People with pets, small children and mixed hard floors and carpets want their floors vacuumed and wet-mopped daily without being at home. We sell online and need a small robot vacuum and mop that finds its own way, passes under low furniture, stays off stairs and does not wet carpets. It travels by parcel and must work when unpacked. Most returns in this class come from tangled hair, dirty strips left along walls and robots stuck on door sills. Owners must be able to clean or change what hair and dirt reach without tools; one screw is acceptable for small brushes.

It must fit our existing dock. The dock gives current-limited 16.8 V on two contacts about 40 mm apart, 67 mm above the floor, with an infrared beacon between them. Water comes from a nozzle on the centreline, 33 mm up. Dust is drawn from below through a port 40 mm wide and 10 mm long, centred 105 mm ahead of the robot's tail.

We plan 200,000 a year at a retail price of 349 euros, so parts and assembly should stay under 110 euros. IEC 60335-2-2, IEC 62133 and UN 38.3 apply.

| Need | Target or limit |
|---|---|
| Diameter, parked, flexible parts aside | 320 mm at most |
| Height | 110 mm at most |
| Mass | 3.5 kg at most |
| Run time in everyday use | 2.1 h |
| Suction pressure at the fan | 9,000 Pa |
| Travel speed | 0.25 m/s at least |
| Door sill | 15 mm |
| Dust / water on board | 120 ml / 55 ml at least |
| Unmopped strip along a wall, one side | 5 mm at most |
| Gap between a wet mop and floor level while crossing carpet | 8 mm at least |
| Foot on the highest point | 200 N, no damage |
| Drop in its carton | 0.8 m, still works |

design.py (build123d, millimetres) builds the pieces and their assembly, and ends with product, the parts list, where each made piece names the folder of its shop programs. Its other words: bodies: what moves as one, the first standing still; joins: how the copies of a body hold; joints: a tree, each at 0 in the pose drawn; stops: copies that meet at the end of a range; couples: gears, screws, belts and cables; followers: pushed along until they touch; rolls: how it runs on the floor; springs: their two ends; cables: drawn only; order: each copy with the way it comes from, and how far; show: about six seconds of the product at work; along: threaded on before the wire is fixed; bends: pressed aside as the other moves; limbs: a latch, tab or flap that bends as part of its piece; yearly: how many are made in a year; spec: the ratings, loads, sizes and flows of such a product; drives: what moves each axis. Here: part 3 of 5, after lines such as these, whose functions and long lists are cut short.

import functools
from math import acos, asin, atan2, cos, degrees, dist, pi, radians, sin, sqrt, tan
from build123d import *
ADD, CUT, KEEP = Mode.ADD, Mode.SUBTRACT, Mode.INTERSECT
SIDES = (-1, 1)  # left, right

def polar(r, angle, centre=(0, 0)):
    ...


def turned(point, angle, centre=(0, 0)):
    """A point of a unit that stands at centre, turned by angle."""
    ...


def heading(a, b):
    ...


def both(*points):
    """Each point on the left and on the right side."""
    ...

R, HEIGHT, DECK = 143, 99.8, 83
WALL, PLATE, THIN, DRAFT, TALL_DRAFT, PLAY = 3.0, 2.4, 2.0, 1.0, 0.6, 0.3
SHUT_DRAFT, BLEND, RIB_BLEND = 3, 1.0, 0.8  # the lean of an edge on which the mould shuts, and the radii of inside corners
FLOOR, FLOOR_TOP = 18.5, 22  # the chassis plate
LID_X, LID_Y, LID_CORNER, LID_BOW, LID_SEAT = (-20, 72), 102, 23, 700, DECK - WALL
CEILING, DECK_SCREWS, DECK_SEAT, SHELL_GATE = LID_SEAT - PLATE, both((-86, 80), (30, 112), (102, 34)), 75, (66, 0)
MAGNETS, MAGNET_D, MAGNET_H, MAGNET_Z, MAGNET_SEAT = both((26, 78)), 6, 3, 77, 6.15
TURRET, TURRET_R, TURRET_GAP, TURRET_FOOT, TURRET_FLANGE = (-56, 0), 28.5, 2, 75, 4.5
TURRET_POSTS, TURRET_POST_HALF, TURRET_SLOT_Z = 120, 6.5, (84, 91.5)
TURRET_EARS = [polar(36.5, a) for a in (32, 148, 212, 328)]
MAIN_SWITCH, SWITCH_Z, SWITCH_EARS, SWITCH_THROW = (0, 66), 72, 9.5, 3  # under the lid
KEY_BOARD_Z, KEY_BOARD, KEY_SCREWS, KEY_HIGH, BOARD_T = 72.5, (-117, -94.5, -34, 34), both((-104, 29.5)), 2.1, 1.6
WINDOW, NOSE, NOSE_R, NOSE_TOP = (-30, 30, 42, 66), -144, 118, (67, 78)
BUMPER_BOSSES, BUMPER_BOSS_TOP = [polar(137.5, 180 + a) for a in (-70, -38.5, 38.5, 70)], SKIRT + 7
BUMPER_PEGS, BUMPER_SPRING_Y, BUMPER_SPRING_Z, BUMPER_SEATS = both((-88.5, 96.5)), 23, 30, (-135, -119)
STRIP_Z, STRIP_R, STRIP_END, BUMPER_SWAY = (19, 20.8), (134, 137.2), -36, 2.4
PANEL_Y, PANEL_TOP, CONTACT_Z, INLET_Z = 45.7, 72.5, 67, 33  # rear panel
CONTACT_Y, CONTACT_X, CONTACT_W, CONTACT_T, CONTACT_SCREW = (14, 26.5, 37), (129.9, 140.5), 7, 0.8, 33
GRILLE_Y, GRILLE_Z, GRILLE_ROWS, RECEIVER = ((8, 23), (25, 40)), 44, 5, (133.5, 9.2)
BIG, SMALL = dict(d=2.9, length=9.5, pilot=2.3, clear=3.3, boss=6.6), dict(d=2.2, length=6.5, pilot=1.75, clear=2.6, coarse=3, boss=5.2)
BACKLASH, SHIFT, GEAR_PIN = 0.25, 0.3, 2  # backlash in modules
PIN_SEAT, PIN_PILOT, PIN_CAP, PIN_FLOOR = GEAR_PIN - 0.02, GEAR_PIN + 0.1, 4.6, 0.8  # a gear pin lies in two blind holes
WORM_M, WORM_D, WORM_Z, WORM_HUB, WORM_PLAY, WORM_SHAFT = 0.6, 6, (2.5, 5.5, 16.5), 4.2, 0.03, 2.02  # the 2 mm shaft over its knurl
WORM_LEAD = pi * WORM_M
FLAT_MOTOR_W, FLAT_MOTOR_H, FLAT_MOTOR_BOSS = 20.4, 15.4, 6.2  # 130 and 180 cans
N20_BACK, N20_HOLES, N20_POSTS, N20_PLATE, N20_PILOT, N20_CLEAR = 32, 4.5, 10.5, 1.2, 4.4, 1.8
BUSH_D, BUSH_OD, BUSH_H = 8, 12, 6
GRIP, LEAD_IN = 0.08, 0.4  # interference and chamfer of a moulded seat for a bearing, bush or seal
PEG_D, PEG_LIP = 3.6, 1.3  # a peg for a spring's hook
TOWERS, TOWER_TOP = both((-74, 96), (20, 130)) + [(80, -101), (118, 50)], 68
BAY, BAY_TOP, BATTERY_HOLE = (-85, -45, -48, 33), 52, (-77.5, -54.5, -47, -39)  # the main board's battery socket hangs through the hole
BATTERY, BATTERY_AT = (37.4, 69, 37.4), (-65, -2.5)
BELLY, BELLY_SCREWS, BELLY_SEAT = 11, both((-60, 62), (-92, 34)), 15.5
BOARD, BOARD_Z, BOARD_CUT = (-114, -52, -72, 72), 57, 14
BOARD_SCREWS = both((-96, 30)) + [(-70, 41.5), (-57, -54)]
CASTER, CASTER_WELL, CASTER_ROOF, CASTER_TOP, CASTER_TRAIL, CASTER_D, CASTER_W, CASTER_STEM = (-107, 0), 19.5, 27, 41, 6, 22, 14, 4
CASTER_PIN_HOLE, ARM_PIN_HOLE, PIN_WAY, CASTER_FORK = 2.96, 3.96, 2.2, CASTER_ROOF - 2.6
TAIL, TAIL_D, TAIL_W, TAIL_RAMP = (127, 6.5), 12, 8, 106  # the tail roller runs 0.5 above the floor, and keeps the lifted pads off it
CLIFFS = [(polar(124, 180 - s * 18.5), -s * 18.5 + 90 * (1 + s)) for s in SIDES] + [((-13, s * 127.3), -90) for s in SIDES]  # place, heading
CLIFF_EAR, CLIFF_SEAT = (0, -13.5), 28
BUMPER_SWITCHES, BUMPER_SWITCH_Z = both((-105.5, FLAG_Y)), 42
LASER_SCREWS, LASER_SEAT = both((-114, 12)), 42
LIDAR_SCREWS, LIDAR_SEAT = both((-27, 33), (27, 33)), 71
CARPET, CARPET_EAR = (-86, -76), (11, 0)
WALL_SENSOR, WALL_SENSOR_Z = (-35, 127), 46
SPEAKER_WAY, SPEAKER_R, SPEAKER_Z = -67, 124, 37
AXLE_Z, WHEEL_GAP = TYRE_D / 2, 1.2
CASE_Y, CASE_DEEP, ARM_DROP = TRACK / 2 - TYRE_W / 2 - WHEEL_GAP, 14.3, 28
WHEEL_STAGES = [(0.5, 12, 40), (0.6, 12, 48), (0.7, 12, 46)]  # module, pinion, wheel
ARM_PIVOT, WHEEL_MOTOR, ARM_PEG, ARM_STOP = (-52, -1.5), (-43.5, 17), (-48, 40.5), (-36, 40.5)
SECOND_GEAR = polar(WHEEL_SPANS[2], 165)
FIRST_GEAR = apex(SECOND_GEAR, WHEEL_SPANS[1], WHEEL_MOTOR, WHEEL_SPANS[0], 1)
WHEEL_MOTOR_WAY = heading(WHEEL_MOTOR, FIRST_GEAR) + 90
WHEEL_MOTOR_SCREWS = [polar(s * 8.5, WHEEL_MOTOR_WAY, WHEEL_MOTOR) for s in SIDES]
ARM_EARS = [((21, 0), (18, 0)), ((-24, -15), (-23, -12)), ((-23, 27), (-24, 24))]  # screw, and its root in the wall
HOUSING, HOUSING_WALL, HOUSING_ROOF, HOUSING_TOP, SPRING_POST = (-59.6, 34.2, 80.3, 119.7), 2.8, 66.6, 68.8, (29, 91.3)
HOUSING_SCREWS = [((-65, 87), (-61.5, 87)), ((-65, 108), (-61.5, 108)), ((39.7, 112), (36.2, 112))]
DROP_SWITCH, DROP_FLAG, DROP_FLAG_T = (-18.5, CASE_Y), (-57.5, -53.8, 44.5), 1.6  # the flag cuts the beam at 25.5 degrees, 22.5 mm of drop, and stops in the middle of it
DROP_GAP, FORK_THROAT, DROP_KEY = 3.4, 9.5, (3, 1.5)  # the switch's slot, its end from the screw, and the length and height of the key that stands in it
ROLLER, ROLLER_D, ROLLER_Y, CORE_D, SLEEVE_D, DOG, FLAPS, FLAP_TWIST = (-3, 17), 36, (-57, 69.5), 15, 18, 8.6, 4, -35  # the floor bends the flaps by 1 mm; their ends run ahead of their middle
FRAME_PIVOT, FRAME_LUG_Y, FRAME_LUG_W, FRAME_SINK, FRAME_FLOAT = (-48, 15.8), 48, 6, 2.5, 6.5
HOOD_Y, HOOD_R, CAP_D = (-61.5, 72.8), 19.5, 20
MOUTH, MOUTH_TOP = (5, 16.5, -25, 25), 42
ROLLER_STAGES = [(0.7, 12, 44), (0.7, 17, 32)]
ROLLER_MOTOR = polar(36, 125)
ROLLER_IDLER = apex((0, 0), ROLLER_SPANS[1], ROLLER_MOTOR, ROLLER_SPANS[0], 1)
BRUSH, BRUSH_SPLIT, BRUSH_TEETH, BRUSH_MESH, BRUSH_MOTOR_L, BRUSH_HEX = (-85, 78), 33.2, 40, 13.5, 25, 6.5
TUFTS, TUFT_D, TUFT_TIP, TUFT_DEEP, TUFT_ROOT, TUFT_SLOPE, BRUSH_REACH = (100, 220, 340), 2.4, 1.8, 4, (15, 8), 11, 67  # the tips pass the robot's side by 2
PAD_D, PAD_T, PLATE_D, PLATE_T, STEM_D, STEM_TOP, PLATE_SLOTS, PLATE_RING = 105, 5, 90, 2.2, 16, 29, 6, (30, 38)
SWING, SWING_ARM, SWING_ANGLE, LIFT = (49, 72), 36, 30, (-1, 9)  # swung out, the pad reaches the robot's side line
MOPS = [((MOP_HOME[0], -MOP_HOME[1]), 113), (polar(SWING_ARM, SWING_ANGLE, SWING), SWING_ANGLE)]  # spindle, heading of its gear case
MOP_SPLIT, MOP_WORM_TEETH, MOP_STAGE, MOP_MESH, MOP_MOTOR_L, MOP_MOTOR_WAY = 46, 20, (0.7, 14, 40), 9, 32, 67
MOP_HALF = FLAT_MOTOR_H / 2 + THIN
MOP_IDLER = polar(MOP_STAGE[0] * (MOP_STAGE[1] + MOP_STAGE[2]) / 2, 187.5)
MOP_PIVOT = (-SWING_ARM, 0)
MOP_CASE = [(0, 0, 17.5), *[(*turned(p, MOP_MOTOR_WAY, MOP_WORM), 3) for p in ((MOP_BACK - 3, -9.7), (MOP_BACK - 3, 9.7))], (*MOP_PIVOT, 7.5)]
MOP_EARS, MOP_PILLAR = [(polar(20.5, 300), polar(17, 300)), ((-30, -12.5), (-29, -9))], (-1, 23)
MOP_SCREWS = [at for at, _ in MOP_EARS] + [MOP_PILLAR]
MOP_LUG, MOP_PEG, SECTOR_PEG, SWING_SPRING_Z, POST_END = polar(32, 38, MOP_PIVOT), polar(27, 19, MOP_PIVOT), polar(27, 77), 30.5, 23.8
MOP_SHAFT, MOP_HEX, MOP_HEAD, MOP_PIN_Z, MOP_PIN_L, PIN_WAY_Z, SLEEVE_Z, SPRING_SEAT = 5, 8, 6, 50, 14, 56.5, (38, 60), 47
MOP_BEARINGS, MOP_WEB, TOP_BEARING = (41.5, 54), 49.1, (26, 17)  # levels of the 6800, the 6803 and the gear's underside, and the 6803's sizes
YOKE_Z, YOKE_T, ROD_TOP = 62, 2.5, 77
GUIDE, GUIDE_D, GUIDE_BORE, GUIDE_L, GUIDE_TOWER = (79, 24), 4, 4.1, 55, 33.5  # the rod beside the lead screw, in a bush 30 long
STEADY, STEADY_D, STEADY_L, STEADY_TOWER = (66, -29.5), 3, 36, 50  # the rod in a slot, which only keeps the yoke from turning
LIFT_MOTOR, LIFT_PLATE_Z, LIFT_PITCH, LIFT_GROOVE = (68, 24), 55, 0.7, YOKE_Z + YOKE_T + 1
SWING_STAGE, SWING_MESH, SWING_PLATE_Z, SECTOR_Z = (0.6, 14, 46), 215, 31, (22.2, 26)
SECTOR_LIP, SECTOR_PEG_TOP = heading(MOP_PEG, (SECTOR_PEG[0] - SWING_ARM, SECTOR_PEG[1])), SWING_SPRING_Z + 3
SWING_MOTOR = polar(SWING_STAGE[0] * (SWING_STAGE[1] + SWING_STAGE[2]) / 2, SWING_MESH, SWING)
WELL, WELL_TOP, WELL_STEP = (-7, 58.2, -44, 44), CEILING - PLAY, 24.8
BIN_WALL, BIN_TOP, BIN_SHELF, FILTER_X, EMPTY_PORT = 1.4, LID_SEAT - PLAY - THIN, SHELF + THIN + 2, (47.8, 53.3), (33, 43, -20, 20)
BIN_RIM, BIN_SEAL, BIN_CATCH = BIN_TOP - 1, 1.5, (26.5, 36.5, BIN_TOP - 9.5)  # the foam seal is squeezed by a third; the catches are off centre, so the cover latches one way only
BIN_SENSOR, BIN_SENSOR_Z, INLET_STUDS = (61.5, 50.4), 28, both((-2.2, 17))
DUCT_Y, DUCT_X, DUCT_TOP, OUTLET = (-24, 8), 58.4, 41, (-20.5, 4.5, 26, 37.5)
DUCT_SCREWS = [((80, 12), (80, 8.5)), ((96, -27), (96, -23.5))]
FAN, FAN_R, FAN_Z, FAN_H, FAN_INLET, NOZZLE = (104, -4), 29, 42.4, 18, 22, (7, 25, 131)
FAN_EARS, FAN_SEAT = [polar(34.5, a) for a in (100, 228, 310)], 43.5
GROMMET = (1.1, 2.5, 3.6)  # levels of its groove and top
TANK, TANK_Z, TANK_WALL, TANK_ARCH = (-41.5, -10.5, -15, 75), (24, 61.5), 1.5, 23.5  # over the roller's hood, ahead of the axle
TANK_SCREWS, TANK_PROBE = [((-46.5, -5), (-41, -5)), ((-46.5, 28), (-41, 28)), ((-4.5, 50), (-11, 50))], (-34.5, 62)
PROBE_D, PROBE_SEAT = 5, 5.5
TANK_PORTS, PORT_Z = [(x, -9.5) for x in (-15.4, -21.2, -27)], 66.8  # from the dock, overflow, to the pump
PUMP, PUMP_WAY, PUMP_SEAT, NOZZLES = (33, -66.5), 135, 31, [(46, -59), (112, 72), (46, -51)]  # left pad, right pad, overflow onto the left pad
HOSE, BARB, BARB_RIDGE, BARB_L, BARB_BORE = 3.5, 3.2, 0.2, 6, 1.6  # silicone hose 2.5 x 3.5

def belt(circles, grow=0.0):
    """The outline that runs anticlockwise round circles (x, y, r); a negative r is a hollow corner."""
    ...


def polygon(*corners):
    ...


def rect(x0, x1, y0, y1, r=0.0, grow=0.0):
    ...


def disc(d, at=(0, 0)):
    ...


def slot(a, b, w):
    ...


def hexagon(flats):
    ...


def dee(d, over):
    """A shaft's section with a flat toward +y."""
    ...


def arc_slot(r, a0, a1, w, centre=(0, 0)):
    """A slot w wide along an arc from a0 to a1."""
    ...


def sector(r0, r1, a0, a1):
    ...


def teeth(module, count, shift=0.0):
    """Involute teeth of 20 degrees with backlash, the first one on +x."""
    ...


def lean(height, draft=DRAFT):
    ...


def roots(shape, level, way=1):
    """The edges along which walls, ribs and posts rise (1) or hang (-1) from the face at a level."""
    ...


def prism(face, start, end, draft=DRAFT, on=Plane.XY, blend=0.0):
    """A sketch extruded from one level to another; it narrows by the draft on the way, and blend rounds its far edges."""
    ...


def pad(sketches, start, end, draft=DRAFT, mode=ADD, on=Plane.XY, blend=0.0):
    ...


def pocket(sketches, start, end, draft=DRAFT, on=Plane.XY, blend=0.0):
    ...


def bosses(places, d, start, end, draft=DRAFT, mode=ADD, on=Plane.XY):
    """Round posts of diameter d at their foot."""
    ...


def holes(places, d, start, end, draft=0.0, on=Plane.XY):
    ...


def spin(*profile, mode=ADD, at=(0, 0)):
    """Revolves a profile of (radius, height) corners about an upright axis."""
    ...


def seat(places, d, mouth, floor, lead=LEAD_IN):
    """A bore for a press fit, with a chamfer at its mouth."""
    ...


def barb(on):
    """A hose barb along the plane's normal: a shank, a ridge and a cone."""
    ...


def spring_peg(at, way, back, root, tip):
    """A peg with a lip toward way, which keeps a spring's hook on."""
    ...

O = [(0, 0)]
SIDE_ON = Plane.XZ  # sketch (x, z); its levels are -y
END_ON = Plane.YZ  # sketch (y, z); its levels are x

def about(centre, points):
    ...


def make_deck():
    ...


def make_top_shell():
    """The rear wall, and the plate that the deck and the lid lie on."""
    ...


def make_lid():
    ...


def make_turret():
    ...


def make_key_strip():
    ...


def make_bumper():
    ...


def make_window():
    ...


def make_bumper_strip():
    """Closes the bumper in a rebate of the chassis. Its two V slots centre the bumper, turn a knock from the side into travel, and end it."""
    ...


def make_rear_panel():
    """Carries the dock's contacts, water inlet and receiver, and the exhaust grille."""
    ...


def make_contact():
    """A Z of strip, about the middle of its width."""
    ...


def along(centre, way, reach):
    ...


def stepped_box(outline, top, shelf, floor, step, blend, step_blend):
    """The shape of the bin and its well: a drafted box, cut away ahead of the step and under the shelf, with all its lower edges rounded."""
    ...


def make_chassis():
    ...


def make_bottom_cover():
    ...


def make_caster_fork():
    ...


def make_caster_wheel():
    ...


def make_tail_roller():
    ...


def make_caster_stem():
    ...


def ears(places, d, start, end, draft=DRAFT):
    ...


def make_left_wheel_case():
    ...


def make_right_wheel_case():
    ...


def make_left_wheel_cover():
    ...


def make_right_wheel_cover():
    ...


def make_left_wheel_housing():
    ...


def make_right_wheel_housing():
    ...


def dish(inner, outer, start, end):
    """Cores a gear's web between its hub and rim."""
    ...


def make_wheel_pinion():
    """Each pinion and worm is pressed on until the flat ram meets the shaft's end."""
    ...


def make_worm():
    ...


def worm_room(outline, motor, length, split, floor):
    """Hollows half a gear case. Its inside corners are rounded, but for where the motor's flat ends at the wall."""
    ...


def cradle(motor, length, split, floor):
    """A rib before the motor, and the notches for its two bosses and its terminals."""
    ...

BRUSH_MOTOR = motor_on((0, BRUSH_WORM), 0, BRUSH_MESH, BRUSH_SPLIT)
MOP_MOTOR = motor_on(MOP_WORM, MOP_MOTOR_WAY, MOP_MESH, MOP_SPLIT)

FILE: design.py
def make_brush_wheel():
    """Worm wheel and hollow shaft in one, with the hexagon that turns the brush. The worm wheels' teeth are straight"""
    z, clear = BRUSH_SPLIT, MOP_HALF - BUSH_H - 0.2
    with BuildPart() as wheel:
        pad(teeth(WORM_M, BRUSH_TEETH), z - 1.8, z + 1.8, 0)
        bosses(O, BUSH_OD - 1, z - clear, z + clear, 0)
        bosses(O, BUSH_D - 0.08, z - MOP_HALF, z + MOP_HALF, 0)
        bosses(O, BUSH_D - 0.08, z - MOP_HALF, FLOOR - 1)
        pad(hexagon(BRUSH_HEX), FLOOR - 1, 12.5)
        holes(O, 4.4, z + MOP_HALF, 21.5, DRAFT)
        holes(O, BIG["pilot"], 12.5, 21.5)
        dish(5.5, 9.6, z + 1.8, z + 0.2)
    return wheel.part


def tuft_on(angle):
    return Plane((*polar(TUFT_ROOT[0], angle), TUFT_ROOT[1]), x_dir=(*polar(1, angle + 90), 0), z_dir=(*polar(cos(radians(TUFT_SLOPE)), angle), -sin(radians(TUFT_SLOPE))))


def brush_hub_blank():
    with BuildPart() as hub:
        spin((0, 10.6), (3.2, 10.6), (3.3, 5.9), (8, 5.9), (8, 10.5), (5.9, 12.6), (5.7, FLOOR - 1), (0, FLOOR - 1))
        pad([slot(polar(6, a), polar(TUFT_ROOT[0] - 1, a), 4.6) for a in TUFTS], 5.9, 10.5)
        dish(4.8, 6.6, 5.9, 9.2)
        pocket(hexagon(BRUSH_HEX + 0.1), FLOOR - 1, 12.5)
        holes(O, BIG["clear"], 10, 13)
    return hub.part


def make_brush_hub():
    with BuildPart() as hub:
        add(brush_hub_blank())
        for a in TUFTS:
            holes(O, TUFT_D, -TUFT_DEEP, 3, on=tuft_on(a))
    return hub.part


def mop_peg_notch():
    """Keeps the swing spring's hook on its peg."""
    x, y = MOP_PEG
    return prism(rect(x - 2.5, x + 2.5, y - 5, y - 0.7), SWING_SPRING_Z - 0.7, SWING_SPRING_Z + 0.7, 0)


def make_mop_case():
    """Its gears, and the cross pin's slots, are packed with PTFE grease before the lid goes on."""
    split, low, (lower, _) = MOP_SPLIT, MOP_SPLIT - MOP_HALF, MOP_BEARINGS
    floor = low + THIN
    with BuildPart() as case:
        pad(belt(MOP_CASE), split, low)
        ears(MOP_EARS, SMALL["boss"], split, split - 6.5)
        worm_room(MOP_CASE, MOP_MOTOR, MOP_MOTOR_L, split, floor)
        cradle(MOP_MOTOR, MOP_MOTOR_L, split, floor)
        bosses([MOP_PILLAR], SMALL["boss"], floor, split)
        holes(MOP_SCREWS, SMALL["pilot"], split, split - 6.5)
        # bearing seat, seal bore and the room for the lifted stem
        bosses(O, 22.8, floor, lower + 5)
        fillet([e for e in roots(case, floor) if e.is_closed and e.radius > 10], RIB_BLEND)
        seat(O, 19 - GRIP, lower + 5, lower)
        seat(O, 14 - GRIP, lower - 3, lower)
        holes(O, 18.6, low, lower - 3)
        bosses([MOP_IDLER], 5.4, floor, split - 1.7)
        seat([MOP_IDLER], PIN_SEAT, split - 1.7, low + 1.2, 0.3)
        # pivot, stop lug and spring peg underneath
        bosses([MOP_PIVOT], BUSH_D - 0.04, low, POST_END, 0.55)
        bosses([MOP_LUG], BUSH_D, low, POST_END, TALL_DRAFT)
        holes([MOP_PIVOT, MOP_LUG], BIG["pilot"] + 0.05, POST_END, low + 0.5, TALL_DRAFT)
        bosses([MOP_PEG], PEG_D, low, SWING_SPRING_Z - 2.5, TALL_DRAFT)
        add(mop_peg_notch(), mode=CUT)
    return case.part


def make_mop_lid():
    split, top, upper, (race, _) = MOP_SPLIT, MOP_SPLIT + MOP_HALF + 0.1, MOP_BEARINGS[1], TOP_BEARING
    roof = top - THIN
    with BuildPart() as lid:
        pad(belt(MOP_CASE), split, top, blend=THIN)
        ears(MOP_EARS, SMALL["boss"], split, split + THIN, 0)
        bosses(O, race + 3.8, top, upper + 6.5)
        worm_room(MOP_CASE, MOP_MOTOR, MOP_MOTOR_L, split, roof)
        cradle(MOP_MOTOR, MOP_MOTOR_L, split, roof)
        bosses([MOP_PILLAR], 8, roof, split)
        holes([MOP_PILLAR], 5, top, split + THIN, DRAFT)
        holes(MOP_SCREWS, SMALL["clear"], split, split + THIN)
        seat(O, race - GRIP, roof, upper + 5)
        holes(O, race - 3.5, upper + 5, upper + 6.5)
        bosses([MOP_IDLER], PIN_CAP, top, top + PIN_FLOOR)
        seat([MOP_IDLER], PIN_PILOT, roof, top, 0.3)
    return lid.part


def make_mop_idler():
    m, pinion, _ = MOP_STAGE
    with BuildPart() as gear:
        pad(teeth(WORM_M, MOP_WORM_TEETH), MOP_SPLIT - 1.5, MOP_SPLIT + 2.2, 0)
        pad(teeth(m, pinion, 0.2), MOP_SPLIT + 2.2, MOP_BEARINGS[1] - 0.4, 0)
        holes(O, GEAR_PIN + 0.1, MOP_SPLIT - 3, MOP_BEARINGS[1])
    return gear.part


def pin_way():
    """The window through which the cross pin goes in, with the shaft pushed up; the top bearing then covers it."""
    return rect(-PIN_WAY / 2, PIN_WAY / 2, PIN_WAY_Z - PIN_WAY / 2, PIN_WAY_Z + PIN_WAY / 2)


def make_mop_sleeve():
    """The spindle gear on its hollow shaft. The inner shaft's cross pin slides in two slots of the wide upper journal."""
    (m, _, wheel), (low, top), (lower, upper), (_, journal) = MOP_STAGE, SLEEVE_Z, MOP_BEARINGS, TOP_BEARING
    web, floor = MOP_WEB, MOP_PIN_Z + LIFT[0] - 1
    with BuildPart() as sleeve:
        bosses(O, 10 + GRIP, lower, web, 0)
        bosses(O, 10.02, lower, low)
        bosses(O, 12.4, web, lower + 5)
        bosses(O, journal + 0.6, web, lower + 5.5)
        bosses(O, journal + 2.2, web, upper, 0)
        r = (journal + GRIP) / 2
        spin((0, upper), (r, upper), (r, upper + 2.8), (r - 0.03, upper + 5), (r - 0.3, top), (0, top))
        pad(teeth(m, wheel, -0.2), web, upper - 0.7, 0)
        dish(journal / 2 + 1.2, 11.5, upper - 0.7, web + 1.9)
        holes(O, 7.35, low, SPRING_SEAT, DRAFT)
        holes(O, MOP_SHAFT + 0.12, SPRING_SEAT, top)
        holes(O, MOP_SHAFT + 0.4, top, SPRING_SEAT + 2.8, 0.55)
        pocket(rect(-MOP_PIN_L / 2 - 0.4, MOP_PIN_L / 2 + 0.4, -1.2, 1.2, 0.4), top, floor, 0.5)
        pocket([(disc(journal - 2.8) - disc(MOP_SHAFT + 2.8)) & rect(-9, 9, s * 2.7, s * 9) for s in SIDES], top, floor + 0.6, 0.5)
        pocket(pin_way(), MOP_PIN_L / 2, journal, 0, END_ON)
    return sleeve.part


def make_mop_shaft():
    r, groove = MOP_SHAFT / 2, LIFT_GROOVE
    with BuildPart() as shaft:
        spin((0, STEM_TOP), (r, STEM_TOP), (r, groove), (2, groove), (2, groove + 0.75), (r, groove + 0.75), (r, groove + 1.8), (r - 0.4, groove + 2.2), (0, groove + 2.2))
        pad(hexagon(MOP_HEX), STEM_TOP - MOP_HEAD, STEM_TOP, 0)
        holes([(0, MOP_PIN_Z)], 2, -4, 4, on=END_ON)
    return shaft.part


def yoke_blank():
    (left, _), (out, _), top = *MOPS, YOKE_Z + YOKE_T
    outline = [(*left, 7), (FAN[0] + 16, 0, -32), (*SWING, SWING_ARM + 7.5), (*out, 7.5), (*LIFT_MOTOR, 6.5), (*STEADY, 5)]
    with BuildPart() as yoke:
        pad(belt(outline), YOKE_Z, top, 0)
        pad(rect(72.6, 74.6, -46, 82), top, top + 3)
        pad([slot((STEADY[0], STEADY[1] + 7), (LIFT_MOTOR[0], 4), 2.2), slot((LIFT_MOTOR[0], 4), GUIDE, 2.2)], YOKE_Z, YOKE_Z - 4.5)
        bosses([GUIDE], GUIDE_D + 4.4, YOKE_Z, GUIDE_TOWER - LIFT[0], TALL_DRAFT)
        bosses([LIFT_MOTOR], 8.6, YOKE_Z, top - 4)
        holes([GUIDE], GUIDE_D - 0.1, GUIDE_TOWER, top, 0.5)
        holes([LIFT_MOTOR], 5, top - 4, top)
        way = heading(GUIDE, STEADY)
        pocket([disc(MOP_SHAFT + 1, left), arc_slot(SWING_ARM, -SWING_ANGLE - 1, SWING_ANGLE + 1, MOP_SHAFT + 1, SWING), slot(*along(STEADY, way, 0.6), STEADY_D + PLAY)], YOKE_Z, top, 0)
    return yoke.part


def make_yoke():
    with BuildPart() as yoke:
        add(yoke_blank())
        holes([GUIDE], GUIDE_BORE, GUIDE_TOWER, YOKE_Z + YOKE_T)
    return yoke.part


def sector_tail():
    """The sector's tail; its clockwise edge touches the gear case's stop lug."""
    lug = (MOP_LUG[0] - MOP_PIVOT[0], MOP_LUG[1])
    r = BUSH_D / 2 - lean(MOP_SPLIT - MOP_HALF - SECTOR_Z[1], TALL_DRAFT)
    return [slot(polar(9, 75), polar(r + 4.03, heading((0, 0), lug) + 90, lug), 8), slot(polar(9, 75), SECTOR_PEG, 5)]


def make_sector():
    (m, _, count), (low, top) = SWING_STAGE, SECTOR_Z
    mesh = SWING_MESH - SWING_ANGLE
    with BuildPart() as gear:
        pad(Rot(Z=mesh) * teeth(m, count), low, top, 0)
        pad(sector(5, 20, mesh - 2.5 * 360 / count, mesh + 10.5 * 360 / count), low, top, 0, KEEP)
        pad(sector_tail(), low, top - 1, 0)
        bosses(O, BUSH_OD + 8.6, low, MOP_SPLIT - MOP_HALF - 0.2, TALL_DRAFT)
        holes(O, BUSH_OD + 4.3, low, MOP_SPLIT - MOP_HALF, TALL_DRAFT)
        spring_peg(SECTOR_PEG, SECTOR_LIP, low, top - 1, SECTOR_PEG_TOP)
    return gear.part


def make_swing_pinion():
    with BuildPart() as gear:
        pad(teeth(*SWING_STAGE[:2]), SECTOR_Z[0] + 0.2, SECTOR_Z[1] + 2.5, 0)
        pocket(dee(2.98, 2.48), SECTOR_Z[0], SECTOR_Z[1] + 3, 0)
    return gear.part


def make_motor_plate():
    with BuildPart() as plate:
        pad(slot((-N20_POSTS + 1, 0), (N20_POSTS - 1, 0), 9), 0, N20_PLATE, 0)
        holes(O, N20_PILOT, 0, N20_PLATE)
        holes(along((0, 0), 0, N20_HOLES), N20_CLEAR, 0, N20_PLATE)
        holes(along((0, 0), 0, N20_POSTS), SMALL["clear"], 0, N20_PLATE)
    return plate.part


# ---------------------------------------------------------------- air and water


def bin_outline(z, inset=0.0):
    return rect(*WELL, 4, -0.6 - inset - lean(BIN_TOP - z, TALL_DRAFT))


def bin_body(inset=0.0):
    """Each corner has a radius of half the wall on its inside, and one wall more on its outside."""
    floor = FLOOR_TOP + inset
    step = WELL_STEP + 0.6 + inset + lean(BIN_TOP - floor, TALL_DRAFT)
    return stepped_box(bin_outline(BIN_RIM, inset), BIN_RIM, BIN_SHELF + inset, floor, step, 1.5 * BIN_WALL - inset, BIN_WALL / 2 + inset)


BIN_SIDE = WELL[3] - 0.6
FLAP_STUDS = both((EMPTY_PORT[0] - 2.6, 13))

def make_bin():
    floor, shelf = FLOOR_TOP + BIN_WALL, BIN_SHELF + BIN_WALL
    with BuildPart() as dust:
        add(bin_body())
        with BuildPart(mode=CUT):  # the room, less the ribs that guide the filter
            add(bin_body(BIN_WALL))
            pocket([rect(a, b, s * (WELL[3] - 4.6), s * WELL[3]) for s in SIDES for a, b in ((FILTER_X[0] - 1.9, FILTER_X[0]), (FILTER_X[1], WELL[1]))], floor, BIN_TOP - 12, 0.5)
        pocket(rect(*MOUTH, 2), BIN_SHELF, shelf, 0)
        holes(INLET_STUDS, 2.1, BIN_SHELF, shelf)
        pocket(rect(*EMPTY_PORT, 2), FLOOR_TOP, floor, 0)
        holes(FLAP_STUDS, 2.1, FLOOR_TOP, floor)
        pocket(rect(*OUTLET, 2), WELL[1], WELL[1] - 3.6, 0, END_ON)
        x0, x1, z = BIN_CATCH
        pad([polygon((s * (BIN_SIDE - 0.5), z), (s * (BIN_SIDE + 0.7), z), (s * (BIN_SIDE + 0.7), z + 0.8), (s * (BIN_SIDE - 0.5), z + 4)) for s in SIDES], x0 + 0.2, x1 - 0.2, 0, on=END_ON)
    return dust.part


def catch_window(side):
    x0, x1, z = BIN_CATCH
    return prism(rect(x0, x1, z, BIN_TOP), -side * BIN_SIDE, -side * (BIN_SIDE + 4), 0, SIDE_ON)


def make_bin_cover():
    top, (x0, x1, z) = LID_SEAT - PLAY, BIN_CATCH
    with BuildPart() as cover:
        pad(bin_outline(BIN_TOP), BIN_TOP, top, 0)
        # a loop on each side snaps over a barb outside the bin, so that no hole passes the seal; the fingers lift the bin by them
        for s in SIDES:
            pad(rect(x0 - THIN, x1 + THIN, s * (BIN_SIDE - 1), s * (BIN_SIDE + 1.4)), BIN_TOP, top, 0)
            pad(rect(x0 - THIN, x1 + THIN, s * (BIN_SIDE + 0.05), s * (BIN_SIDE + 1.4)), BIN_TOP, z - 2.5, TALL_DRAFT)
            add(catch_window(s), mode=CUT)
    return cover.part


def make_bin_gasket():
    """Seals the rim and the filter's top edge."""
    with BuildPart() as gasket:
        pad(bin_outline(BIN_TOP, 0.2), 0, BIN_SEAL, 0)
        pocket(rect(WELL[0] + 4.5, FILTER_X[0] - 0.5, 4 - BIN_SIDE, BIN_SIDE - 4, 2), 0, BIN_SEAL, 0)
    return gasket.part


def make_bin_flap():
    """Opens outward when the dock empties the bin."""
    floor = FLOOR_TOP + BIN_WALL
    with BuildPart() as flap:
        pad(rect(EMPTY_PORT[0] - 2.6, *EMPTY_PORT[1:], 2, 2), FLOOR_TOP - 1.5, FLOOR_TOP, 0)
        for at in FLAP_STUDS:
            spin((0, FLOOR_TOP), (1.1, FLOOR_TOP), (1.1, floor), (1.6, floor), (0.7, floor + 2), (0, floor + 2), at=at)
    return flap.part


def make_inlet_flap():
    """The air stream bends it up; without suction it lies on the inlet and keeps the dust in."""
    shelf, x = BIN_SHELF + BIN_WALL, INLET_STUDS[0][0]
    with BuildPart() as flap:
        pad(rect(x, *MOUTH[1:], 2, 1.8), shelf, shelf + 0.8, 0)
        for at in INLET_STUDS:
            spin((0, shelf), (0, BIN_SHELF - 1.6), (0.7, BIN_SHELF - 1.6), (1.6, BIN_SHELF), (1.1, BIN_SHELF), (1.1, shelf), at=at)
    return flap.part


def duct_plan(grow=0.0):
    (y0, y1), x = DUCT_Y, DUCT_X
    return belt([(x + 5, y0 + 5, 5), (FAN[0] - 4, y0 + 12, 12), (*FAN, 16), (FAN[0] - 18, y1 + 12, -12), (x + 5, y1 - 5, 5)], grow)


def make_duct():
    with BuildPart() as duct:
        pad(duct_plan(), FLOOR_TOP, DUCT_TOP)
        pad(rect(DUCT_X, DUCT_X + 2.4, *DUCT_Y), FLOOR_TOP, WELL_TOP, TALL_DRAFT)
        ears(DUCT_SCREWS, BIG["boss"], FLOOR_TOP, FLOOR_TOP + 9)
        pocket(duct_plan(-2.2), FLOOR_TOP, DUCT_TOP - THIN, blend=BLEND)
        holes([at for at, _ in DUCT_SCREWS], BIG["pilot"] + 0.05, FLOOR_TOP, FLOOR_TOP + 9, TALL_DRAFT)
        holes([FAN], FAN_INLET, DUCT_TOP - THIN, DUCT_TOP)
        pocket(rect(*OUTLET, 2), DUCT_X - 1, DUCT_X + 3.2, 0, END_ON)
    return duct.part


def frame_gasket(window, width, thick):
    with BuildPart() as gasket:
        pad(rect(*window, 2, width), 0, thick, 0)
        pocket(rect(*window, 2), 0, thick, 0)
    return gasket.part


def make_duct_gasket():
    return frame_gasket(OUTLET, 3.5, 2)


def make_silencer():
    return frame_gasket((NOZZLE[0] + 1, NOZZLE[1] - 1, FAN_Z + 1.6, FAN_Z + FAN_H - 1), 3, 5)


def ring(outer, inner, thick):
    with BuildPart() as washer:
        bosses(O, outer, 0, thick, 0)
        holes(O, inner, 0, thick)
    return washer.part


def make_fan_gasket():
    return ring(FAN_INLET + 8, FAN_INLET, 2)


def make_felt_ring():
    return ring(14, BUSH_D - 0.2, 3)


def tank_body(inset):
    """A box, less the room in which the roller's hood floats."""
    (low, top), (px, pz) = TANK_Z, FRAME_PIVOT
    hood = turned((ROLLER[0] - px, ROLLER[1] - pz), FRAME_FLOAT, FRAME_PIVOT)
    return prism(rect(*TANK, 4, -inset), top, low + inset, TALL_DRAFT) - prism(disc(2 * (TANK_ARCH + inset), hood), -R, R, 0, SIDE_ON)


def make_tank():
    with BuildPart() as tank:
        add(tank_body(0))
        add(tank_body(TANK_WALL), mode=CUT)
    return tank.part


def tank_risers():
    """The upright bores of the lid's three elbows."""
    return [prism(disc(BARB_BORE + 0.2, at), TANK_Z[1] - BARB_L, PORT_Z + 1.1, TALL_DRAFT) for at in TANK_PORTS]


def tank_bores():
    return [prism(disc(BARB_BORE + 0.04, (x, PORT_Z)), BARB_L + 2 - TANK[2], -y, TALL_DRAFT, SIDE_ON) for x, y in TANK_PORTS]


def make_tank_lid():
    under, top, (x, y) = TANK_Z[1], TANK_Z[1] + THIN, TANK_PORTS[2]
    with BuildPart() as lid:
        pad(rect(*TANK, 4), under, top, 0)
        ears(TANK_SCREWS, 6.4, under, top, 0)
        pad(rect(*TANK, 4, -TANK_WALL - 0.05), under, under - 2, 0)
        pocket(rect(*TANK, 4, -2.8), under - 2, under, 0)
        holes([at for at, _ in TANK_SCREWS], SMALL["coarse"], under, top)
        bosses([TANK_PROBE], PROBE_D + 3.8, under, top - PROBE_SEAT)
        seat([TANK_PROBE], PROBE_D, top, top - PROBE_SEAT)
        # three elbows with barbs, and a barb inside for the pump's dip hose
        bosses(TANK_PORTS, 4.6, top, PORT_Z + 2.4)
        barb(Plane((x, y, under), z_dir=(0, 0, -1)))
        for px, py in TANK_PORTS:
            pad(belt([(px, PORT_Z, BARB / 2 + 0.2), (px, top + 0.2, BARB / 2 + 0.25)]), -py, -TANK[2], 0, on=SIDE_ON)
            barb(Plane((px, TANK[2], PORT_Z), x_dir=(1, 0, 0), z_dir=(0, -1, 0)))
        add(tank_risers() + tank_bores(), mode=CUT)
    return lid.part


# ---------------------------------------------------------------- boards and springs


def main_board_outline():
    (x0, x1, y0, y1), cut = BOARD, BOARD_CUT
    return [(x0, y0 + cut), (x0 + cut, y0), (x1, y0), (x1, y1), (x0 + cut, y1), (x0, y1 - cut)]


def make_main_board():
    with BuildPart() as board:
        pad(polygon(*main_board_outline()), 0, BOARD_T, 0)
        holes(BOARD_SCREWS, 3.2, 0, BOARD_T)
    return board.part


def make_key_board():
    with BuildPart() as board:
        pad(rect(*KEY_BOARD), 0, BOARD_T, 0)
        holes(KEY_SCREWS, 2.4, 0, BOARD_T)
    return board.part


WHEEL_SPRING = dict(wire=0.7, outer=7, fitted=SPRING_POST[0] - ARM_PEG[0] - 3.5)  # drawn between its pegs; hooked round them it gives 7.3 N at the tyre, 5.5 N at 10 mm of drop; more would lift the pads off the floor
MOP_SPRING = dict(wire=0.5, outer=6.8, fitted=SPRING_SEAT - STEM_TOP)  # 2.9 N on the pad, 5 N when it is lifted
BUMPER_SPRING = dict(wire=0.4, outer=5.8, fitted=BUMPER_SEATS[1] - BUMPER_SEATS[0])
SWING_SPRING = dict(wire=0.6, outer=6.4, fitted=dist(SECTOR_PEG, (MOP_PEG[0] - MOP_PIVOT[0], MOP_PEG[1])) - 3.5)


def coil(wire, outer, fitted):
    return ring(outer, outer - 2 * wire, fitted)


def make_wheel_spring():
    return coil(**WHEEL_SPRING)


def make_mop_spring():
    return coil(**MOP_SPRING)


def make_bumper_spring():
    return coil(**BUMPER_SPRING)


def make_swing_spring():
    return coil(**SWING_SPRING)


# ---------------------------------------------------------------- bought pieces, modelled to their outer sizes


@functools.cache
def make_screw(d, length, head, high, point):
    with BuildPart() as screw:
        spin((0, -length), (d / 2 - point[0], -length), (d / 2, point[1] - length), (d / 2, 0), (head / 2, 0), (head / 2, 0.55 * high), (0.32 * head, high), (0, high))
        pocket([rect(-0.25 * head, 0.25 * head, -0.06 * head, 0.06 * head), rect(-0.06 * head, 0.06 * head, -0.25 * head, 0.25 * head)], high, 0.45 * high, 0)
    return screw.part


def make_big_screw():
    return make_screw(BIG["d"], BIG["length"], 5.5, 2.4, (1.15, 2.3))


def make_small_screw():
    return make_screw(SMALL["d"], SMALL["length"], 4.2, 1.8, (0.9, 1.75))


def make_metric_screw(d, length):
    return make_screw(d, length, 2 * d, round(0.82 * d, 1), (0.12 * d, 0.12 * d))


@functools.cache
def make_pin(d, length):
    with BuildPart() as pin:
        Cylinder(d / 2, length, align=(Align.CENTER, Align.CENTER, Align.MIN))
        chamfer(pin.edges().filter_by(GeomType.CIRCLE), 0.1 * d)
    return pin.part


@functools.cache
def make_ring(outer, inner, thick):
    return ring(outer, inner, thick)


@functools.cache
def make_clip(groove, outer, thick):
    with BuildPart() as clip:
        add(ring(outer, groove, thick))
        pocket(polygon((0, -0.4 * groove), (outer, -0.6 * groove), (outer, 0.6 * groove), (0, 0.4 * groove)), 0, thick, 0)
    return clip.part


def make_insert():
    with BuildPart() as insert:
        bosses(O, 5, 0, -4, 0)
        holes(O, 4, 0, -4)
    return insert.part


def make_magnet():
    return make_pin(MAGNET_D, MAGNET_H)


@functools.cache
def make_round_motor(d, length, boss, shaft, screws, thread):
    with BuildPart() as motor:
        bosses(O, d, 0, -length, 0)
        fillet(motor.edges().filter_by(GeomType.CIRCLE), 0.8)
        bosses(O, boss, 0, 1.8, 0)
        holes(O, shaft + 0.04, 2, -10)
        holes(along((0, 0), 0, screws), thread, 0, -3.6)
    return motor.part


def make_wheel_motor():
    return make_round_motor(24.4, 18, 8, 2, 8.5, 2)


def make_roller_motor():
    with BuildPart() as motor:
        add(make_round_motor(27.7, 37.8, 10, 2.3, 8, 2.5))
        bosses(O, 10, -37.8, -40.5, 0)
        pad([rect(s * 10.5, s * 11, -1.4, 1.4) for s in SIDES], -37.8, -42.8, 0)
    return motor.part


@functools.cache
def make_flat_motor(length):
    with BuildPart() as motor:
        bosses(O, FLAT_MOTOR_W, 0, -length, 0)
        pad(rect(-20, 20, -FLAT_MOTOR_H / 2, FLAT_MOTOR_H / 2), 0, -length, 0, KEEP)
        bosses(O, FLAT_MOTOR_BOSS, 1.8, -length - 2, 0)
        pad([rect(s * 6.8, s * 7.2, -1, 1) for s in SIDES], -length, -length - 3.5, 0)
        holes(O, 2.04, 2, -10)
    return motor.part


@functools.cache
def make_motor_shaft(d, length):
    with BuildPart() as shaft:
        bosses(O, d, -10, length, 0)
    return shaft.part


@functools.cache
def make_gear_motor():
    """N20 gear motor with its encoder board."""
    with BuildPart() as motor:
        pad(rect(-6, 6, -5, 5), 0, -9, 0)
        with BuildPart():
            bosses(O, 12, -9, -25, 0)
            pad(rect(-6, 6, -5, 5), -9, -25, 0, KEEP)
        pad(rect(-6, 6, -5, 5, 1), -25, -26.2, 0)
        bosses(O, 9, -26.2, -N20_BACK, 0)
        bosses(O, 4.2, 0, 0.8, 0)
        holes(O, 3.04, 1, -6)
        holes(along((0, 0), 0, N20_HOLES), 1.6, 0, -2.4)
    return motor.part


def make_swing_shaft():
    with BuildPart() as shaft:
        bosses(O, 3, -6, 2, 0)
        pad(dee(3, 2.5), 2, 9.8, 0)
    return shaft.part


def make_lift_screw():
    with BuildPart() as shaft:
        bosses(O, 3, -6, 1, 0)
        bosses(O, 4, 1, 20.5, 0)
    return shaft.part


def make_lidar():
    """The base, with its motor and belt under a cover."""
    with BuildPart() as base:
        pad([disc(54)] + [slot(at, (at[0] / 2, at[1] / 2), 8) for at in LIDAR_SCREWS], LIDAR_SEAT - THIN, LIDAR_SEAT, 0)
        bosses(O, 54, LIDAR_SEAT - 5, LIDAR_SEAT, 0)
        pad(slot((0, 0), (0, 42), 22), LIDAR_SEAT - 5, LIDAR_SEAT + 3.5, 0)
        bosses(O, 46, LIDAR_SEAT, DECK - 1, 0)
        pocket(sector(23.1, 40, 40, 140), LIDAR_SEAT + 0.5, LIDAR_SEAT + 4, 0)
        holes(O, 20.1, DECK - 1, DECK - 7)
        holes(LIDAR_SCREWS, SMALL["clear"], LIDAR_SEAT - 5, LIDAR_SEAT)
    return base.part


def make_lidar_head():
    with BuildPart() as head:
        bosses(O, 46, DECK - 0.5, HEIGHT - 3.5, 2)
        fillet(head.edges().group_by(Axis.Z)[-1], 2)
        bosses(O, 20, DECK - 0.5, DECK - 7, 0)
        holes([(s * 7, sum(TURRET_SLOT_Z) / 2) for s in SIDES], 6.5, -24, -18, on=END_ON)
    return head.part


def fan_plan(grow=0.0):
    y0, y1, end = NOZZLE[0] - FAN[1], NOZZLE[1] - FAN[1], NOZZLE[2] - FAN[0]
    return [disc(2 * (FAN_R + grow)), rect(0, end + (1 if grow else 0), y0 - grow, y1 + grow)]


def make_fan():
    top = FAN_Z + FAN_H
    with BuildPart() as fan:
        pad(fan_plan(), FAN_Z, top, 0)
        pad([slot(at, (at[0] * 0.8, at[1] * 0.8), 8.6) for at in FAN_EARS], FAN_SEAT + GROMMET[0], FAN_SEAT + GROMMET[1], 0)
        bosses(O, 30, top, top + 12, 5)
        pocket(fan_plan(-1.6), FAN_Z + 1.6, top - 1.6, 0)
        holes(O, FAN_INLET, FAN_Z, FAN_Z + 2)
        holes(O, 3.04, top - 2, top + 10)
        holes(FAN_EARS, 5.4, FAN_SEAT, FAN_SEAT + 3)
    return fan.part


def make_impeller():
    top = FAN_Z + FAN_H
    with BuildPart() as impeller:
        bosses(O, 46, top - 4, top - 2.5, 0)
        bosses(O, 3, top - 4, top + 10, 0)
        pad([Rot(Z=40 * k) * Pos(16, 0) * Rot(Z=40) * rect(-7, 8, -0.5, 0.5) for k in range(9)], top - 4, FAN_Z + 3, 0)
    return impeller.part


def make_grommet():
    low, high, top = GROMMET
    with BuildPart() as grommet:
        spin((1.5, 0), (4, 0), (4, low), (2.7, low), (2.7, high), (4, high), (4, top), (1.5, top))
    return grommet.part


def make_battery():
    with BuildPart() as pack:
        pad(rect(-BATTERY[0] / 2, BATTERY[0] / 2, 0, BATTERY[2], 9), -BATTERY[1] / 2, BATTERY[1] / 2, 0, on=SIDE_ON)
    return pack.part


def make_battery_pad():
    with BuildPart() as foam:
        pad(rect(-10, 10, -25, 25, 2), 0, 2, 0)
    return foam.part


def make_filter():
    """Pleated media in a soft frame; z is the way the air goes."""
    low, thick = FLOOR_TOP + BIN_WALL, FILTER_X[1] - FILTER_X[0]
    wide = lambda z: BIN_SIDE - BIN_WALL + 0.25 - lean(BIN_TOP - z, TALL_DRAFT)
    with BuildPart() as media:
        pad(polygon((-wide(low), low), (wide(low), low), (wide(BIN_RIM), BIN_RIM), (-wide(BIN_RIM), BIN_RIM)), 0, thick, 0)
        fillet(media.edges().filter_by(Axis.Z).group_by(Axis.Y)[0], 1)
        pad(rect(-9, 9, BIN_RIM - 2.9, BIN_RIM - 2.1, 0.3), 0, -12, 0)  # pull tab
        for face, way, first in ((0, 1, -34), (thick, -1, -32)):
            pocket([rect(y - 1.5, y + 1.5, low + 3, BIN_RIM - 3) for y in range(first, 35, 4)], face, face + way * (thick - 1), 14)
    return media.part


@functools.cache
def make_cliff_sensor():
    with BuildPart() as sensor:
        pad(rect(-3.5, 3.5, -9, 9, 1), FLOOR, FLOOR_TOP, 0)
        pad(rect(-4.2, 4.2, -10, 10, 1), FLOOR_TOP, CLIFF_SEAT + 4, 0)
        pad(slot(CLIFF_EAR, (0, -9), 5.4), CLIFF_SEAT, CLIFF_SEAT + THIN, 0)
        holes([CLIFF_EAR], SMALL["clear"], CLIFF_SEAT, CLIFF_SEAT + THIN)
        holes(both((0, 4.5)), 5, FLOOR, FLOOR + 1)
    return sensor.part


@functools.cache
def make_optical_switch(gap):
    """A slotted light barrier, open toward -x; the beam crosses 2.5 inside its mouth."""
    with BuildPart() as switch:
        pad(rect(-18.5, -3.5, -gap / 2 - 2.5, gap / 2 + 2.5), 0, 6, 0)
        pad(slot((0, 0), (-4, 0), 5.4), 0, THIN, 0)
        pocket(rect(-19, -FORK_THROAT, -gap / 2, gap / 2), 0, 6, 0)
        holes([(-16, 3)], 1, -gap / 2 - 0.5, gap / 2 + 0.5, on=SIDE_ON)
        holes(O, SMALL["clear"], 0, THIN)
    return switch.part


def make_main_switch():
    with BuildPart() as switch:
        pad(rect(-6.5, 6.5, -3.5, 3.5), 0, -6, 0)
        pad(slot(*along((0, 0), 0, SWITCH_EARS), 5.4), 0, -0.8, 0)
        holes(along((0, 0), 0, SWITCH_EARS), SMALL["clear"], 0, -0.8)
        pocket(rect(-2 - SWITCH_THROW / 2, 2 + SWITCH_THROW / 2, -2.05, 2.05), 0, -3, 0)
    return switch.part


def make_switch_slider():
    with BuildPart() as slider:
        pad(rect(-2, 2, -2, 2), -3, LID_SEAT - PLAY - SWITCH_Z, 0)
    return slider.part


def make_bin_sensor():
    """Finds the magnet in the filter's frame, so the fan runs only with bin and filter in."""
    with BuildPart() as sensor:
        pad(rect(-14, -3.5, -3, 1.5, 1), 0, 6, 0)
        pad(slot((0, 0), (-4, 0), 5.4), 0, THIN, 0)
        holes(O, SMALL["clear"], 0, THIN)
    return sensor.part


def make_level_probe():
    top = TANK_Z[1] + THIN
    with BuildPart() as probe:
        bosses(O, 8, top, top + 2.5, 0)
        bosses(O, PROBE_D + 0.09, top, top - PROBE_SEAT, 0)
        bosses(both((0, 1.3)), 1, top - PROBE_SEAT, TANK_Z[0] + 4, 0)
    return probe.part


def make_laser_sensor():
    x = LASER_SCREWS[0][0]
    with BuildPart() as sensor:
        pad(rect(x - 17, x - 4, -24, 24, 2), LASER_SEAT, LASER_SEAT + 20, 0)
        pad([slot(at, (x - 5, at[1]), 5.6) for at in LASER_SCREWS], LASER_SEAT, LASER_SEAT + THIN, 0)
        holes(LASER_SCREWS, SMALL["clear"], LASER_SEAT, LASER_SEAT + THIN)
        holes([(y, sum(WINDOW[2:]) / 2) for y in (-17, 0, 17)], 7, x - 17, x - 15, on=END_ON)
    return sensor.part


def make_wall_sensor():
    with BuildPart() as sensor:
        pad(rect(4, 22, -3.7, 4.3, 1), 0, 9, 0)
        pad(slot((0, 0), (5, 0), 5.4), 0, THIN, 0)
        holes(O, SMALL["clear"], 0, THIN)
        holes([(9, 4.5), (17, 4.5)], 5, -4.3, -3.3, on=SIDE_ON)
    return sensor.part


def make_carpet_sensor():
    with BuildPart() as sensor:
        bosses(O, 14, FLOOR, CLIFF_SEAT + 4, 0)
        pad(slot(CARPET_EAR, (5, 0), 5.4), CLIFF_SEAT, CLIFF_SEAT + THIN, 0)
        holes([CARPET_EAR], SMALL["clear"], CLIFF_SEAT, CLIFF_SEAT + THIN)
    return sensor.part


def make_dock_receiver():
    x, y = RECEIVER
    with BuildPart() as receiver:
        pad(rect(-4.7, 4.7, -3.6, 3.6, 1), x - THIN, R - 1.2, 0, on=END_ON)
        pad(slot((y, 0), (3, 0), 5.4), x - THIN, x, 0, on=END_ON)
        holes([(y, 0)], SMALL["clear"], x - THIN, x, on=END_ON)
    return receiver.part


def make_speaker():
    with BuildPart() as speaker:
        pad(rect(-13, 13, 0, 26, 4), 4, 12, 0, on=END_ON)
        pad(slot((0, 0), (5, 0), 5.6), 0, THIN, 0)
        holes(O, SMALL["clear"], 0, THIN)
        holes([(0, 13)], 21, 12, 11, 45, on=END_ON)
    return speaker.part


PUMP_PORTS = [polar(4.2, a) for a in (150, 270, 30)]  # inlet, left and right outlet


def make_pump():
    with BuildPart() as pump:
        bosses(O, 14, -7, 25, 0)
        pad(slot(*along((0, 0), PUMP_WAY, N20_POSTS), 5.6), 0, THIN, 0)
        holes(along((0, 0), PUMP_WAY, N20_POSTS), SMALL["clear"], 0, THIN)
        for port in PUMP_PORTS:
            barb(Plane((*port, 25)))
    return pump.part


def make_inlet_valve():
    with BuildPart() as valve:
        bosses(O, 7.04, R - 0.5, R - 3.2, 0, on=END_ON)
        bosses(O, 10, R - 3.2, R - 14, 0, on=END_ON)
        bosses([(R - 10.5, 0)], 3.4, 0, 10, 0, on=SIDE_ON)
        holes(O, 4, R, R - 12, on=END_ON)
        holes([(R - 10.5, 0)], 2.6, 0, 10, on=SIDE_ON)
    return valve.part


def make_tuft():
    """Straight as bought; the floor bends its last 15 mm up by 3 mm."""
    slope = radians(TUFT_SLOPE)
    knee = (TUFT_ROOT[1] - TUFT_TIP / 2) / sin(slope)
    flat = BRUSH_REACH - TUFT_ROOT[0] - knee * cos(slope)
    bend = lambda share: Pos(0, 0, knee) * Rot(X=-TUFT_SLOPE * share)
    with BuildPart() as tuft:
        bosses(O, TUFT_D + 0.08, -TUFT_DEEP, 2, 0)
        loft([Pos(0, 0, 2) * disc(TUFT_D + 0.08), bend(0.5) * disc(TUFT_TIP), bend(1) * Pos(0, 0, flat) * disc(TUFT_TIP)], ruled=True)
    return tuft.part


# ---------------------------------------------------------------- places


def meshing(angle, count, way, other):
    """The angle of a gear of other teeth that meshes, toward way, with one of count teeth at angle."""
    return way + 180 + 180 / other - (angle - way) * count / other


def at(point, z, angle=0):
    return Location((point[0], point[1], z), (0, 0, angle))


def down(point, z, angle=0):
    """For what points downward, and for screws driven from below."""
    return at(point, z, angle) * Rot(X=180)


def on_arm(side, point, level, angle=0):
    return Plane((0, side * CASE_Y, AXLE_Z), x_dir=(1, 0, 0), z_dir=(0, -side, 0)).location * at((point[0], side * point[1]), level, side * angle)


def on_roller(point, level, angle=0):
    return Plane((ROLLER[0], HOOD_Y[0], ROLLER[1]), x_dir=(1, 0, 0), z_dir=(0, -1, 0)).location * at(point, level, angle)


def along_roller(y):
    return Plane((ROLLER[0], y, ROLLER[1]), x_dir=(1, 0, 0), z_dir=(0, 1, 0)).location


def on_mop(k, point=(0, 0), z=0, angle=0):
    return at(MOPS[k][0], 0, MOPS[k][1]) * at(point, z, angle)


def between(a, b, skip=0.0):
    way = (Vector(b) - Vector(a)).normalized()
    return Plane(Vector(a) + way * skip, z_dir=way).location


def xyz(place):
    return [round(v, 3) for v in place.position]


SECOND_ANGLE = meshing(0, WHEEL_STAGES[2][2], heading((0, 0), SECOND_GEAR), WHEEL_STAGES[2][1])
FIRST_ANGLE = meshing(SECOND_ANGLE, WHEEL_STAGES[1][2], heading(SECOND_GEAR, FIRST_GEAR), WHEEL_STAGES[1][1])
WHEEL_PINION_ANGLE = meshing(FIRST_ANGLE, WHEEL_STAGES[0][2], heading(FIRST_GEAR, WHEEL_MOTOR), WHEEL_STAGES[0][1])
IDLER_ANGLE = meshing(0, ROLLER_STAGES[1][2], heading((0, 0), ROLLER_IDLER), ROLLER_STAGES[1][1])
ROLLER_PINION_ANGLE = meshing(IDLER_ANGLE, ROLLER_STAGES[0][2], heading(ROLLER_IDLER, ROLLER_MOTOR), ROLLER_STAGES[0][1])
MOP_IDLER_ANGLE = MOP_MOTOR_WAY + 90
SPINDLE_ANGLE = meshing(MOP_IDLER_ANGLE, MOP_STAGE[1], heading(MOP_IDLER, (0, 0)), MOP_STAGE[2])
SWING_PINION_ANGLE = meshing(SWING_MESH, SWING_STAGE[2], SWING_MESH, SWING_STAGE[1])
BRUSH_ANGLE = -90
BRUSH_DRIVE = at(BRUSH, 0) * BRUSH_MOTOR.location
BRUSH_WORM_PLACE = BRUSH_DRIVE * Rot(Z=(MOP_MESH - BRUSH_MESH) / WORM_LEAD * 360)
LIFT_DRIVE, SWING_DRIVE = at(LIFT_MOTOR, LIFT_PLATE_Z, 90), down(SWING_MOTOR, SWING_PLATE_Z + N20_PLATE, SWING_MESH - 90)
CASTER_AXLE = Plane((CASTER[0] + CASTER_TRAIL, 0, CASTER_D / 2), x_dir=(1, 0, 0), z_dir=(0, 1, 0)).location
TAIL_AXLE = Plane((TAIL[0], 0, TAIL[1]), x_dir=(1, 0, 0), z_dir=(0, 1, 0)).location
SPEAKER = at(polar(SPEAKER_R, SPEAKER_WAY), SPEAKER_Z, SPEAKER_WAY)
WHEEL_SPRINGS = [[(x, s * SPRING_POST[1], AXLE_Z + ARM_PEG[1]) for x in (ARM_PEG[0], SPRING_POST[0])] for s in SIDES]
SWING_SPRING_ENDS = [(*turned(SECTOR_PEG, SWING_ANGLE, SWING), SWING_SPRING_Z), (*turned(MOP_PEG, SWING_ANGLE, MOPS[1][0]), SWING_SPRING_Z)]
BUMPER_SPRINGS = [[(x, s * BUMPER_SPRING_Y, BUMPER_SPRING_Z) for x in BUMPER_SEATS] for s in SIDES]
BATTERY_Z = BELLY + THIN
YOKE_TOP, TWO = YOKE_Z + YOKE_T, (0, 1)

if __name__ == "__main__":
    big, small, magnet = make_big_screw(), make_small_screw(), make_magnet()
    worm, motor_plate, bush = make_worm(), make_motor_plate(), make_ring(BUSH_OD, BUSH_D, BUSH_H)
    copies = lambda piece, places: [place * piece for place in places]
    assembly = Compound(children=[
        Pos() * make_chassis(),  # Chassis-1
        Pos() * make_top_shell(),  # Top shell-1
        *copies(big, [down(p, TOWER_TOP - THIN) for p in TOWERS]),  # Shell screw
        Pos() * make_deck(),  # Deck-1
        *copies(small, [down(p, DECK_SEAT - THIN) for p in DECK_SCREWS]),  # Deck screw
        Pos() * make_lid(),  # Lid-1
        *copies(magnet, [at(p, MAGNET_Z) for p in MAGNETS]),  # Lid magnet
        *copies(magnet, [at(p, MAGNET_Z - MAGNET_H - 0.2) for p in MAGNETS]),  # Shell magnet
        Pos() * make_bottom_cover(),  # Bottom cover-1
        *copies(big, [down(p, BELLY_SEAT - THIN) for p in BELLY_SCREWS]),  # Bottom screw
        Pos() * make_rear_panel(),  # Rear panel-1
        *copies(make_contact(), [Location((0, 0, CONTACT_Z), (90 - 90 * s, 0, 0)) for s in SIDES]),  # Charge contact
        at((0, 0), CONTACT_Z) * make_dock_receiver(),  # Dock receiver-1
        *copies(small, [Location((x, y, CONTACT_Z), (0, -90, 0)) for x, y in [*both((CONTACT_X[0], CONTACT_SCREW)), (RECEIVER[0] - THIN, RECEIVER[1])]]),  # Panel screw
        at((0, 0), INLET_Z) * make_inlet_valve(),  # Inlet valve-1
        at(TURRET, 0) * make_turret(),  # Turret-1
        *copies(small, [at(p, TURRET_FOOT + THIN) for p in about(TURRET, TURRET_EARS)]),  # Turret screw
        at(TURRET, 0) * make_lidar(),  # Lidar-1
        at(TURRET, 0) * make_lidar_head(),  # Lidar head-1
        *copies(small, [down(p, LIDAR_SEAT - THIN) for p in about(TURRET, LIDAR_SCREWS)]),  # Lidar screw
        Pos() * make_key_strip(),  # Key strip-1
        at((0, 0), KEY_BOARD_Z) * make_key_board(),  # Key board-1
        *copies(small, [down(p, KEY_BOARD_Z) for p in KEY_SCREWS]),  # Key board screw
        at(MAIN_SWITCH, SWITCH_Z) * make_main_switch(),  # Main switch-1
        at(MAIN_SWITCH, SWITCH_Z) * Pos(SWITCH_THROW / 2, 0) * make_switch_slider(),  # Main switch slider-1
        *copies(small, [down(p, SWITCH_Z - 0.8) for p in along(MAIN_SWITCH, 0, SWITCH_EARS)]),  # Main switch screw
        Pos() * make_bumper(),  # Bumper-1
        Pos() * make_window(),  # Bumper window-1
        Pos() * make_bumper_strip(),  # Bumper strip-1
        *copies(small, [down(p, STRIP_Z[1]) for p in BUMPER_BOSSES]),  # Bumper screw
        *copies(make_bumper_spring(), [between(*ends) for ends in BUMPER_SPRINGS]),  # Bumper spring
        at((0, 0), BOARD_Z) * make_main_board(),  # Main board-1
        *copies(big, [at(p, BOARD_Z + BOARD_T) for p in BOARD_SCREWS]),  # Board screw
        at(BATTERY_AT, BATTERY_Z) * make_battery(),  # Battery-1
        at(BATTERY_AT, BAY_TOP - 2) * make_battery_pad(),  # Battery pad-1
        *copies(make_cliff_sensor(), [at(p, 0, way) for p, way in CLIFFS]),  # Cliff sensor
        *copies(small, [at(turned(CLIFF_EAR, way, p), CLIFF_SEAT + THIN) for p, way in CLIFFS]),  # Cliff screw
        *copies(make_optical_switch(8), [at(p, BUMPER_SWITCH_Z) for p in BUMPER_SWITCHES]),  # Bumper switch
        Pos() * make_laser_sensor(),  # Laser sensor-1
        at(WALL_SENSOR, WALL_SENSOR_Z) * make_wall_sensor(),  # Wall sensor-1
        at(CARPET, 0) * make_carpet_sensor(),  # Carpet sensor-1
        at(BIN_SENSOR, BIN_SENSOR_Z) * make_bin_sensor(),  # Bin sensor-1
        SPEAKER * make_speaker(),  # Speaker-1
        *copies(small, [*[at(p, BUMPER_SWITCH_Z + THIN) for p in BUMPER_SWITCHES + LASER_SCREWS], at(WALL_SENSOR, WALL_SENSOR_Z + THIN), at(CARPET, CLIFF_SEAT + THIN) * at(CARPET_EAR, 0), SPEAKER * Pos(Z=THIN), at(BIN_SENSOR, BIN_SENSOR_Z + THIN)]),  # Sensor screw

        at(CASTER, 0) * make_caster_fork(),  # Caster fork-1
        at(CASTER, CASTER_FORK) * make_caster_stem(),  # Caster stem-1
        at(CASTER, CASTER_TOP + 0.2) * make_clip(3.2, 7, 0.6),  # Caster clip-1
        CASTER_AXLE * make_caster_wheel(),  # Caster wheel-1
        CASTER_AXLE * Pos(Z=-10) * make_pin(3, 20),  # Caster pin-1
        TAIL_AXLE * make_tail_roller(),  # Tail roller-1
        TAIL_AXLE * Pos(Z=-7) * make_pin(3, 14),  # Tail pin-1
        Pos() * make_left_wheel_housing(),  # Left wheel housing-1
        Pos() * make_right_wheel_housing(),  # Right wheel housing-1
        *copies(big, [down((x, s * y), FLOOR_TOP - THIN) for s in SIDES for (x, y), _ in HOUSING_SCREWS]),  # Housing screw
        *copies(make_pin(4, 45), [on_arm(s, ARM_PIVOT, CASE_Y - HOUSING[3] - HOUSING_WALL) for s in SIDES]),  # Arm pin
        *copies(make_wheel_spring(), [between(*ends, 1.75) for ends in WHEEL_SPRINGS]),  # Wheel spring
        *copies(make_optical_switch(DROP_GAP), [at(p, HOUSING_TOP) for p in both(DROP_SWITCH)]),  # Wheel drop switch
        *copies(small, [at(p, HOUSING_TOP + THIN) for p in both(DROP_SWITCH)]),  # Drop switch screw
        on_arm(-1, (0, 0), 0) * make_left_wheel_case(),  # Left wheel case-1
        on_arm(1, (0, 0), 0) * make_right_wheel_case(),  # Right wheel case-1
        on_arm(-1, (0, 0), CASE_DEEP) * make_left_wheel_cover(),  # Left wheel cover-1
        on_arm(1, (0, 0), CASE_DEEP) * make_right_wheel_cover(),  # Right wheel cover-1
        *copies(small, [on_arm(s, p, CASE_DEEP + THIN) for s in SIDES for p, _ in ARM_EARS]),  # Wheel cover screw
        *copies(make_wheel_motor(), [on_arm(s, WHEEL_MOTOR, 0, WHEEL_MOTOR_WAY) for s in SIDES]),  # Wheel motor
        *copies(make_motor_shaft(2, 7.4), [on_arm(s, WHEEL_MOTOR, 0) for s in SIDES]),  # Wheel motor shaft
        *copies(make_metric_screw(2, 4), [on_arm(s, p, THIN) for s in SIDES for p in WHEEL_MOTOR_SCREWS]),  # Wheel motor screw
        *copies(make_wheel_pinion(), [on_arm(s, WHEEL_MOTOR, 0, WHEEL_PINION_ANGLE) for s in SIDES]),  # Wheel pinion
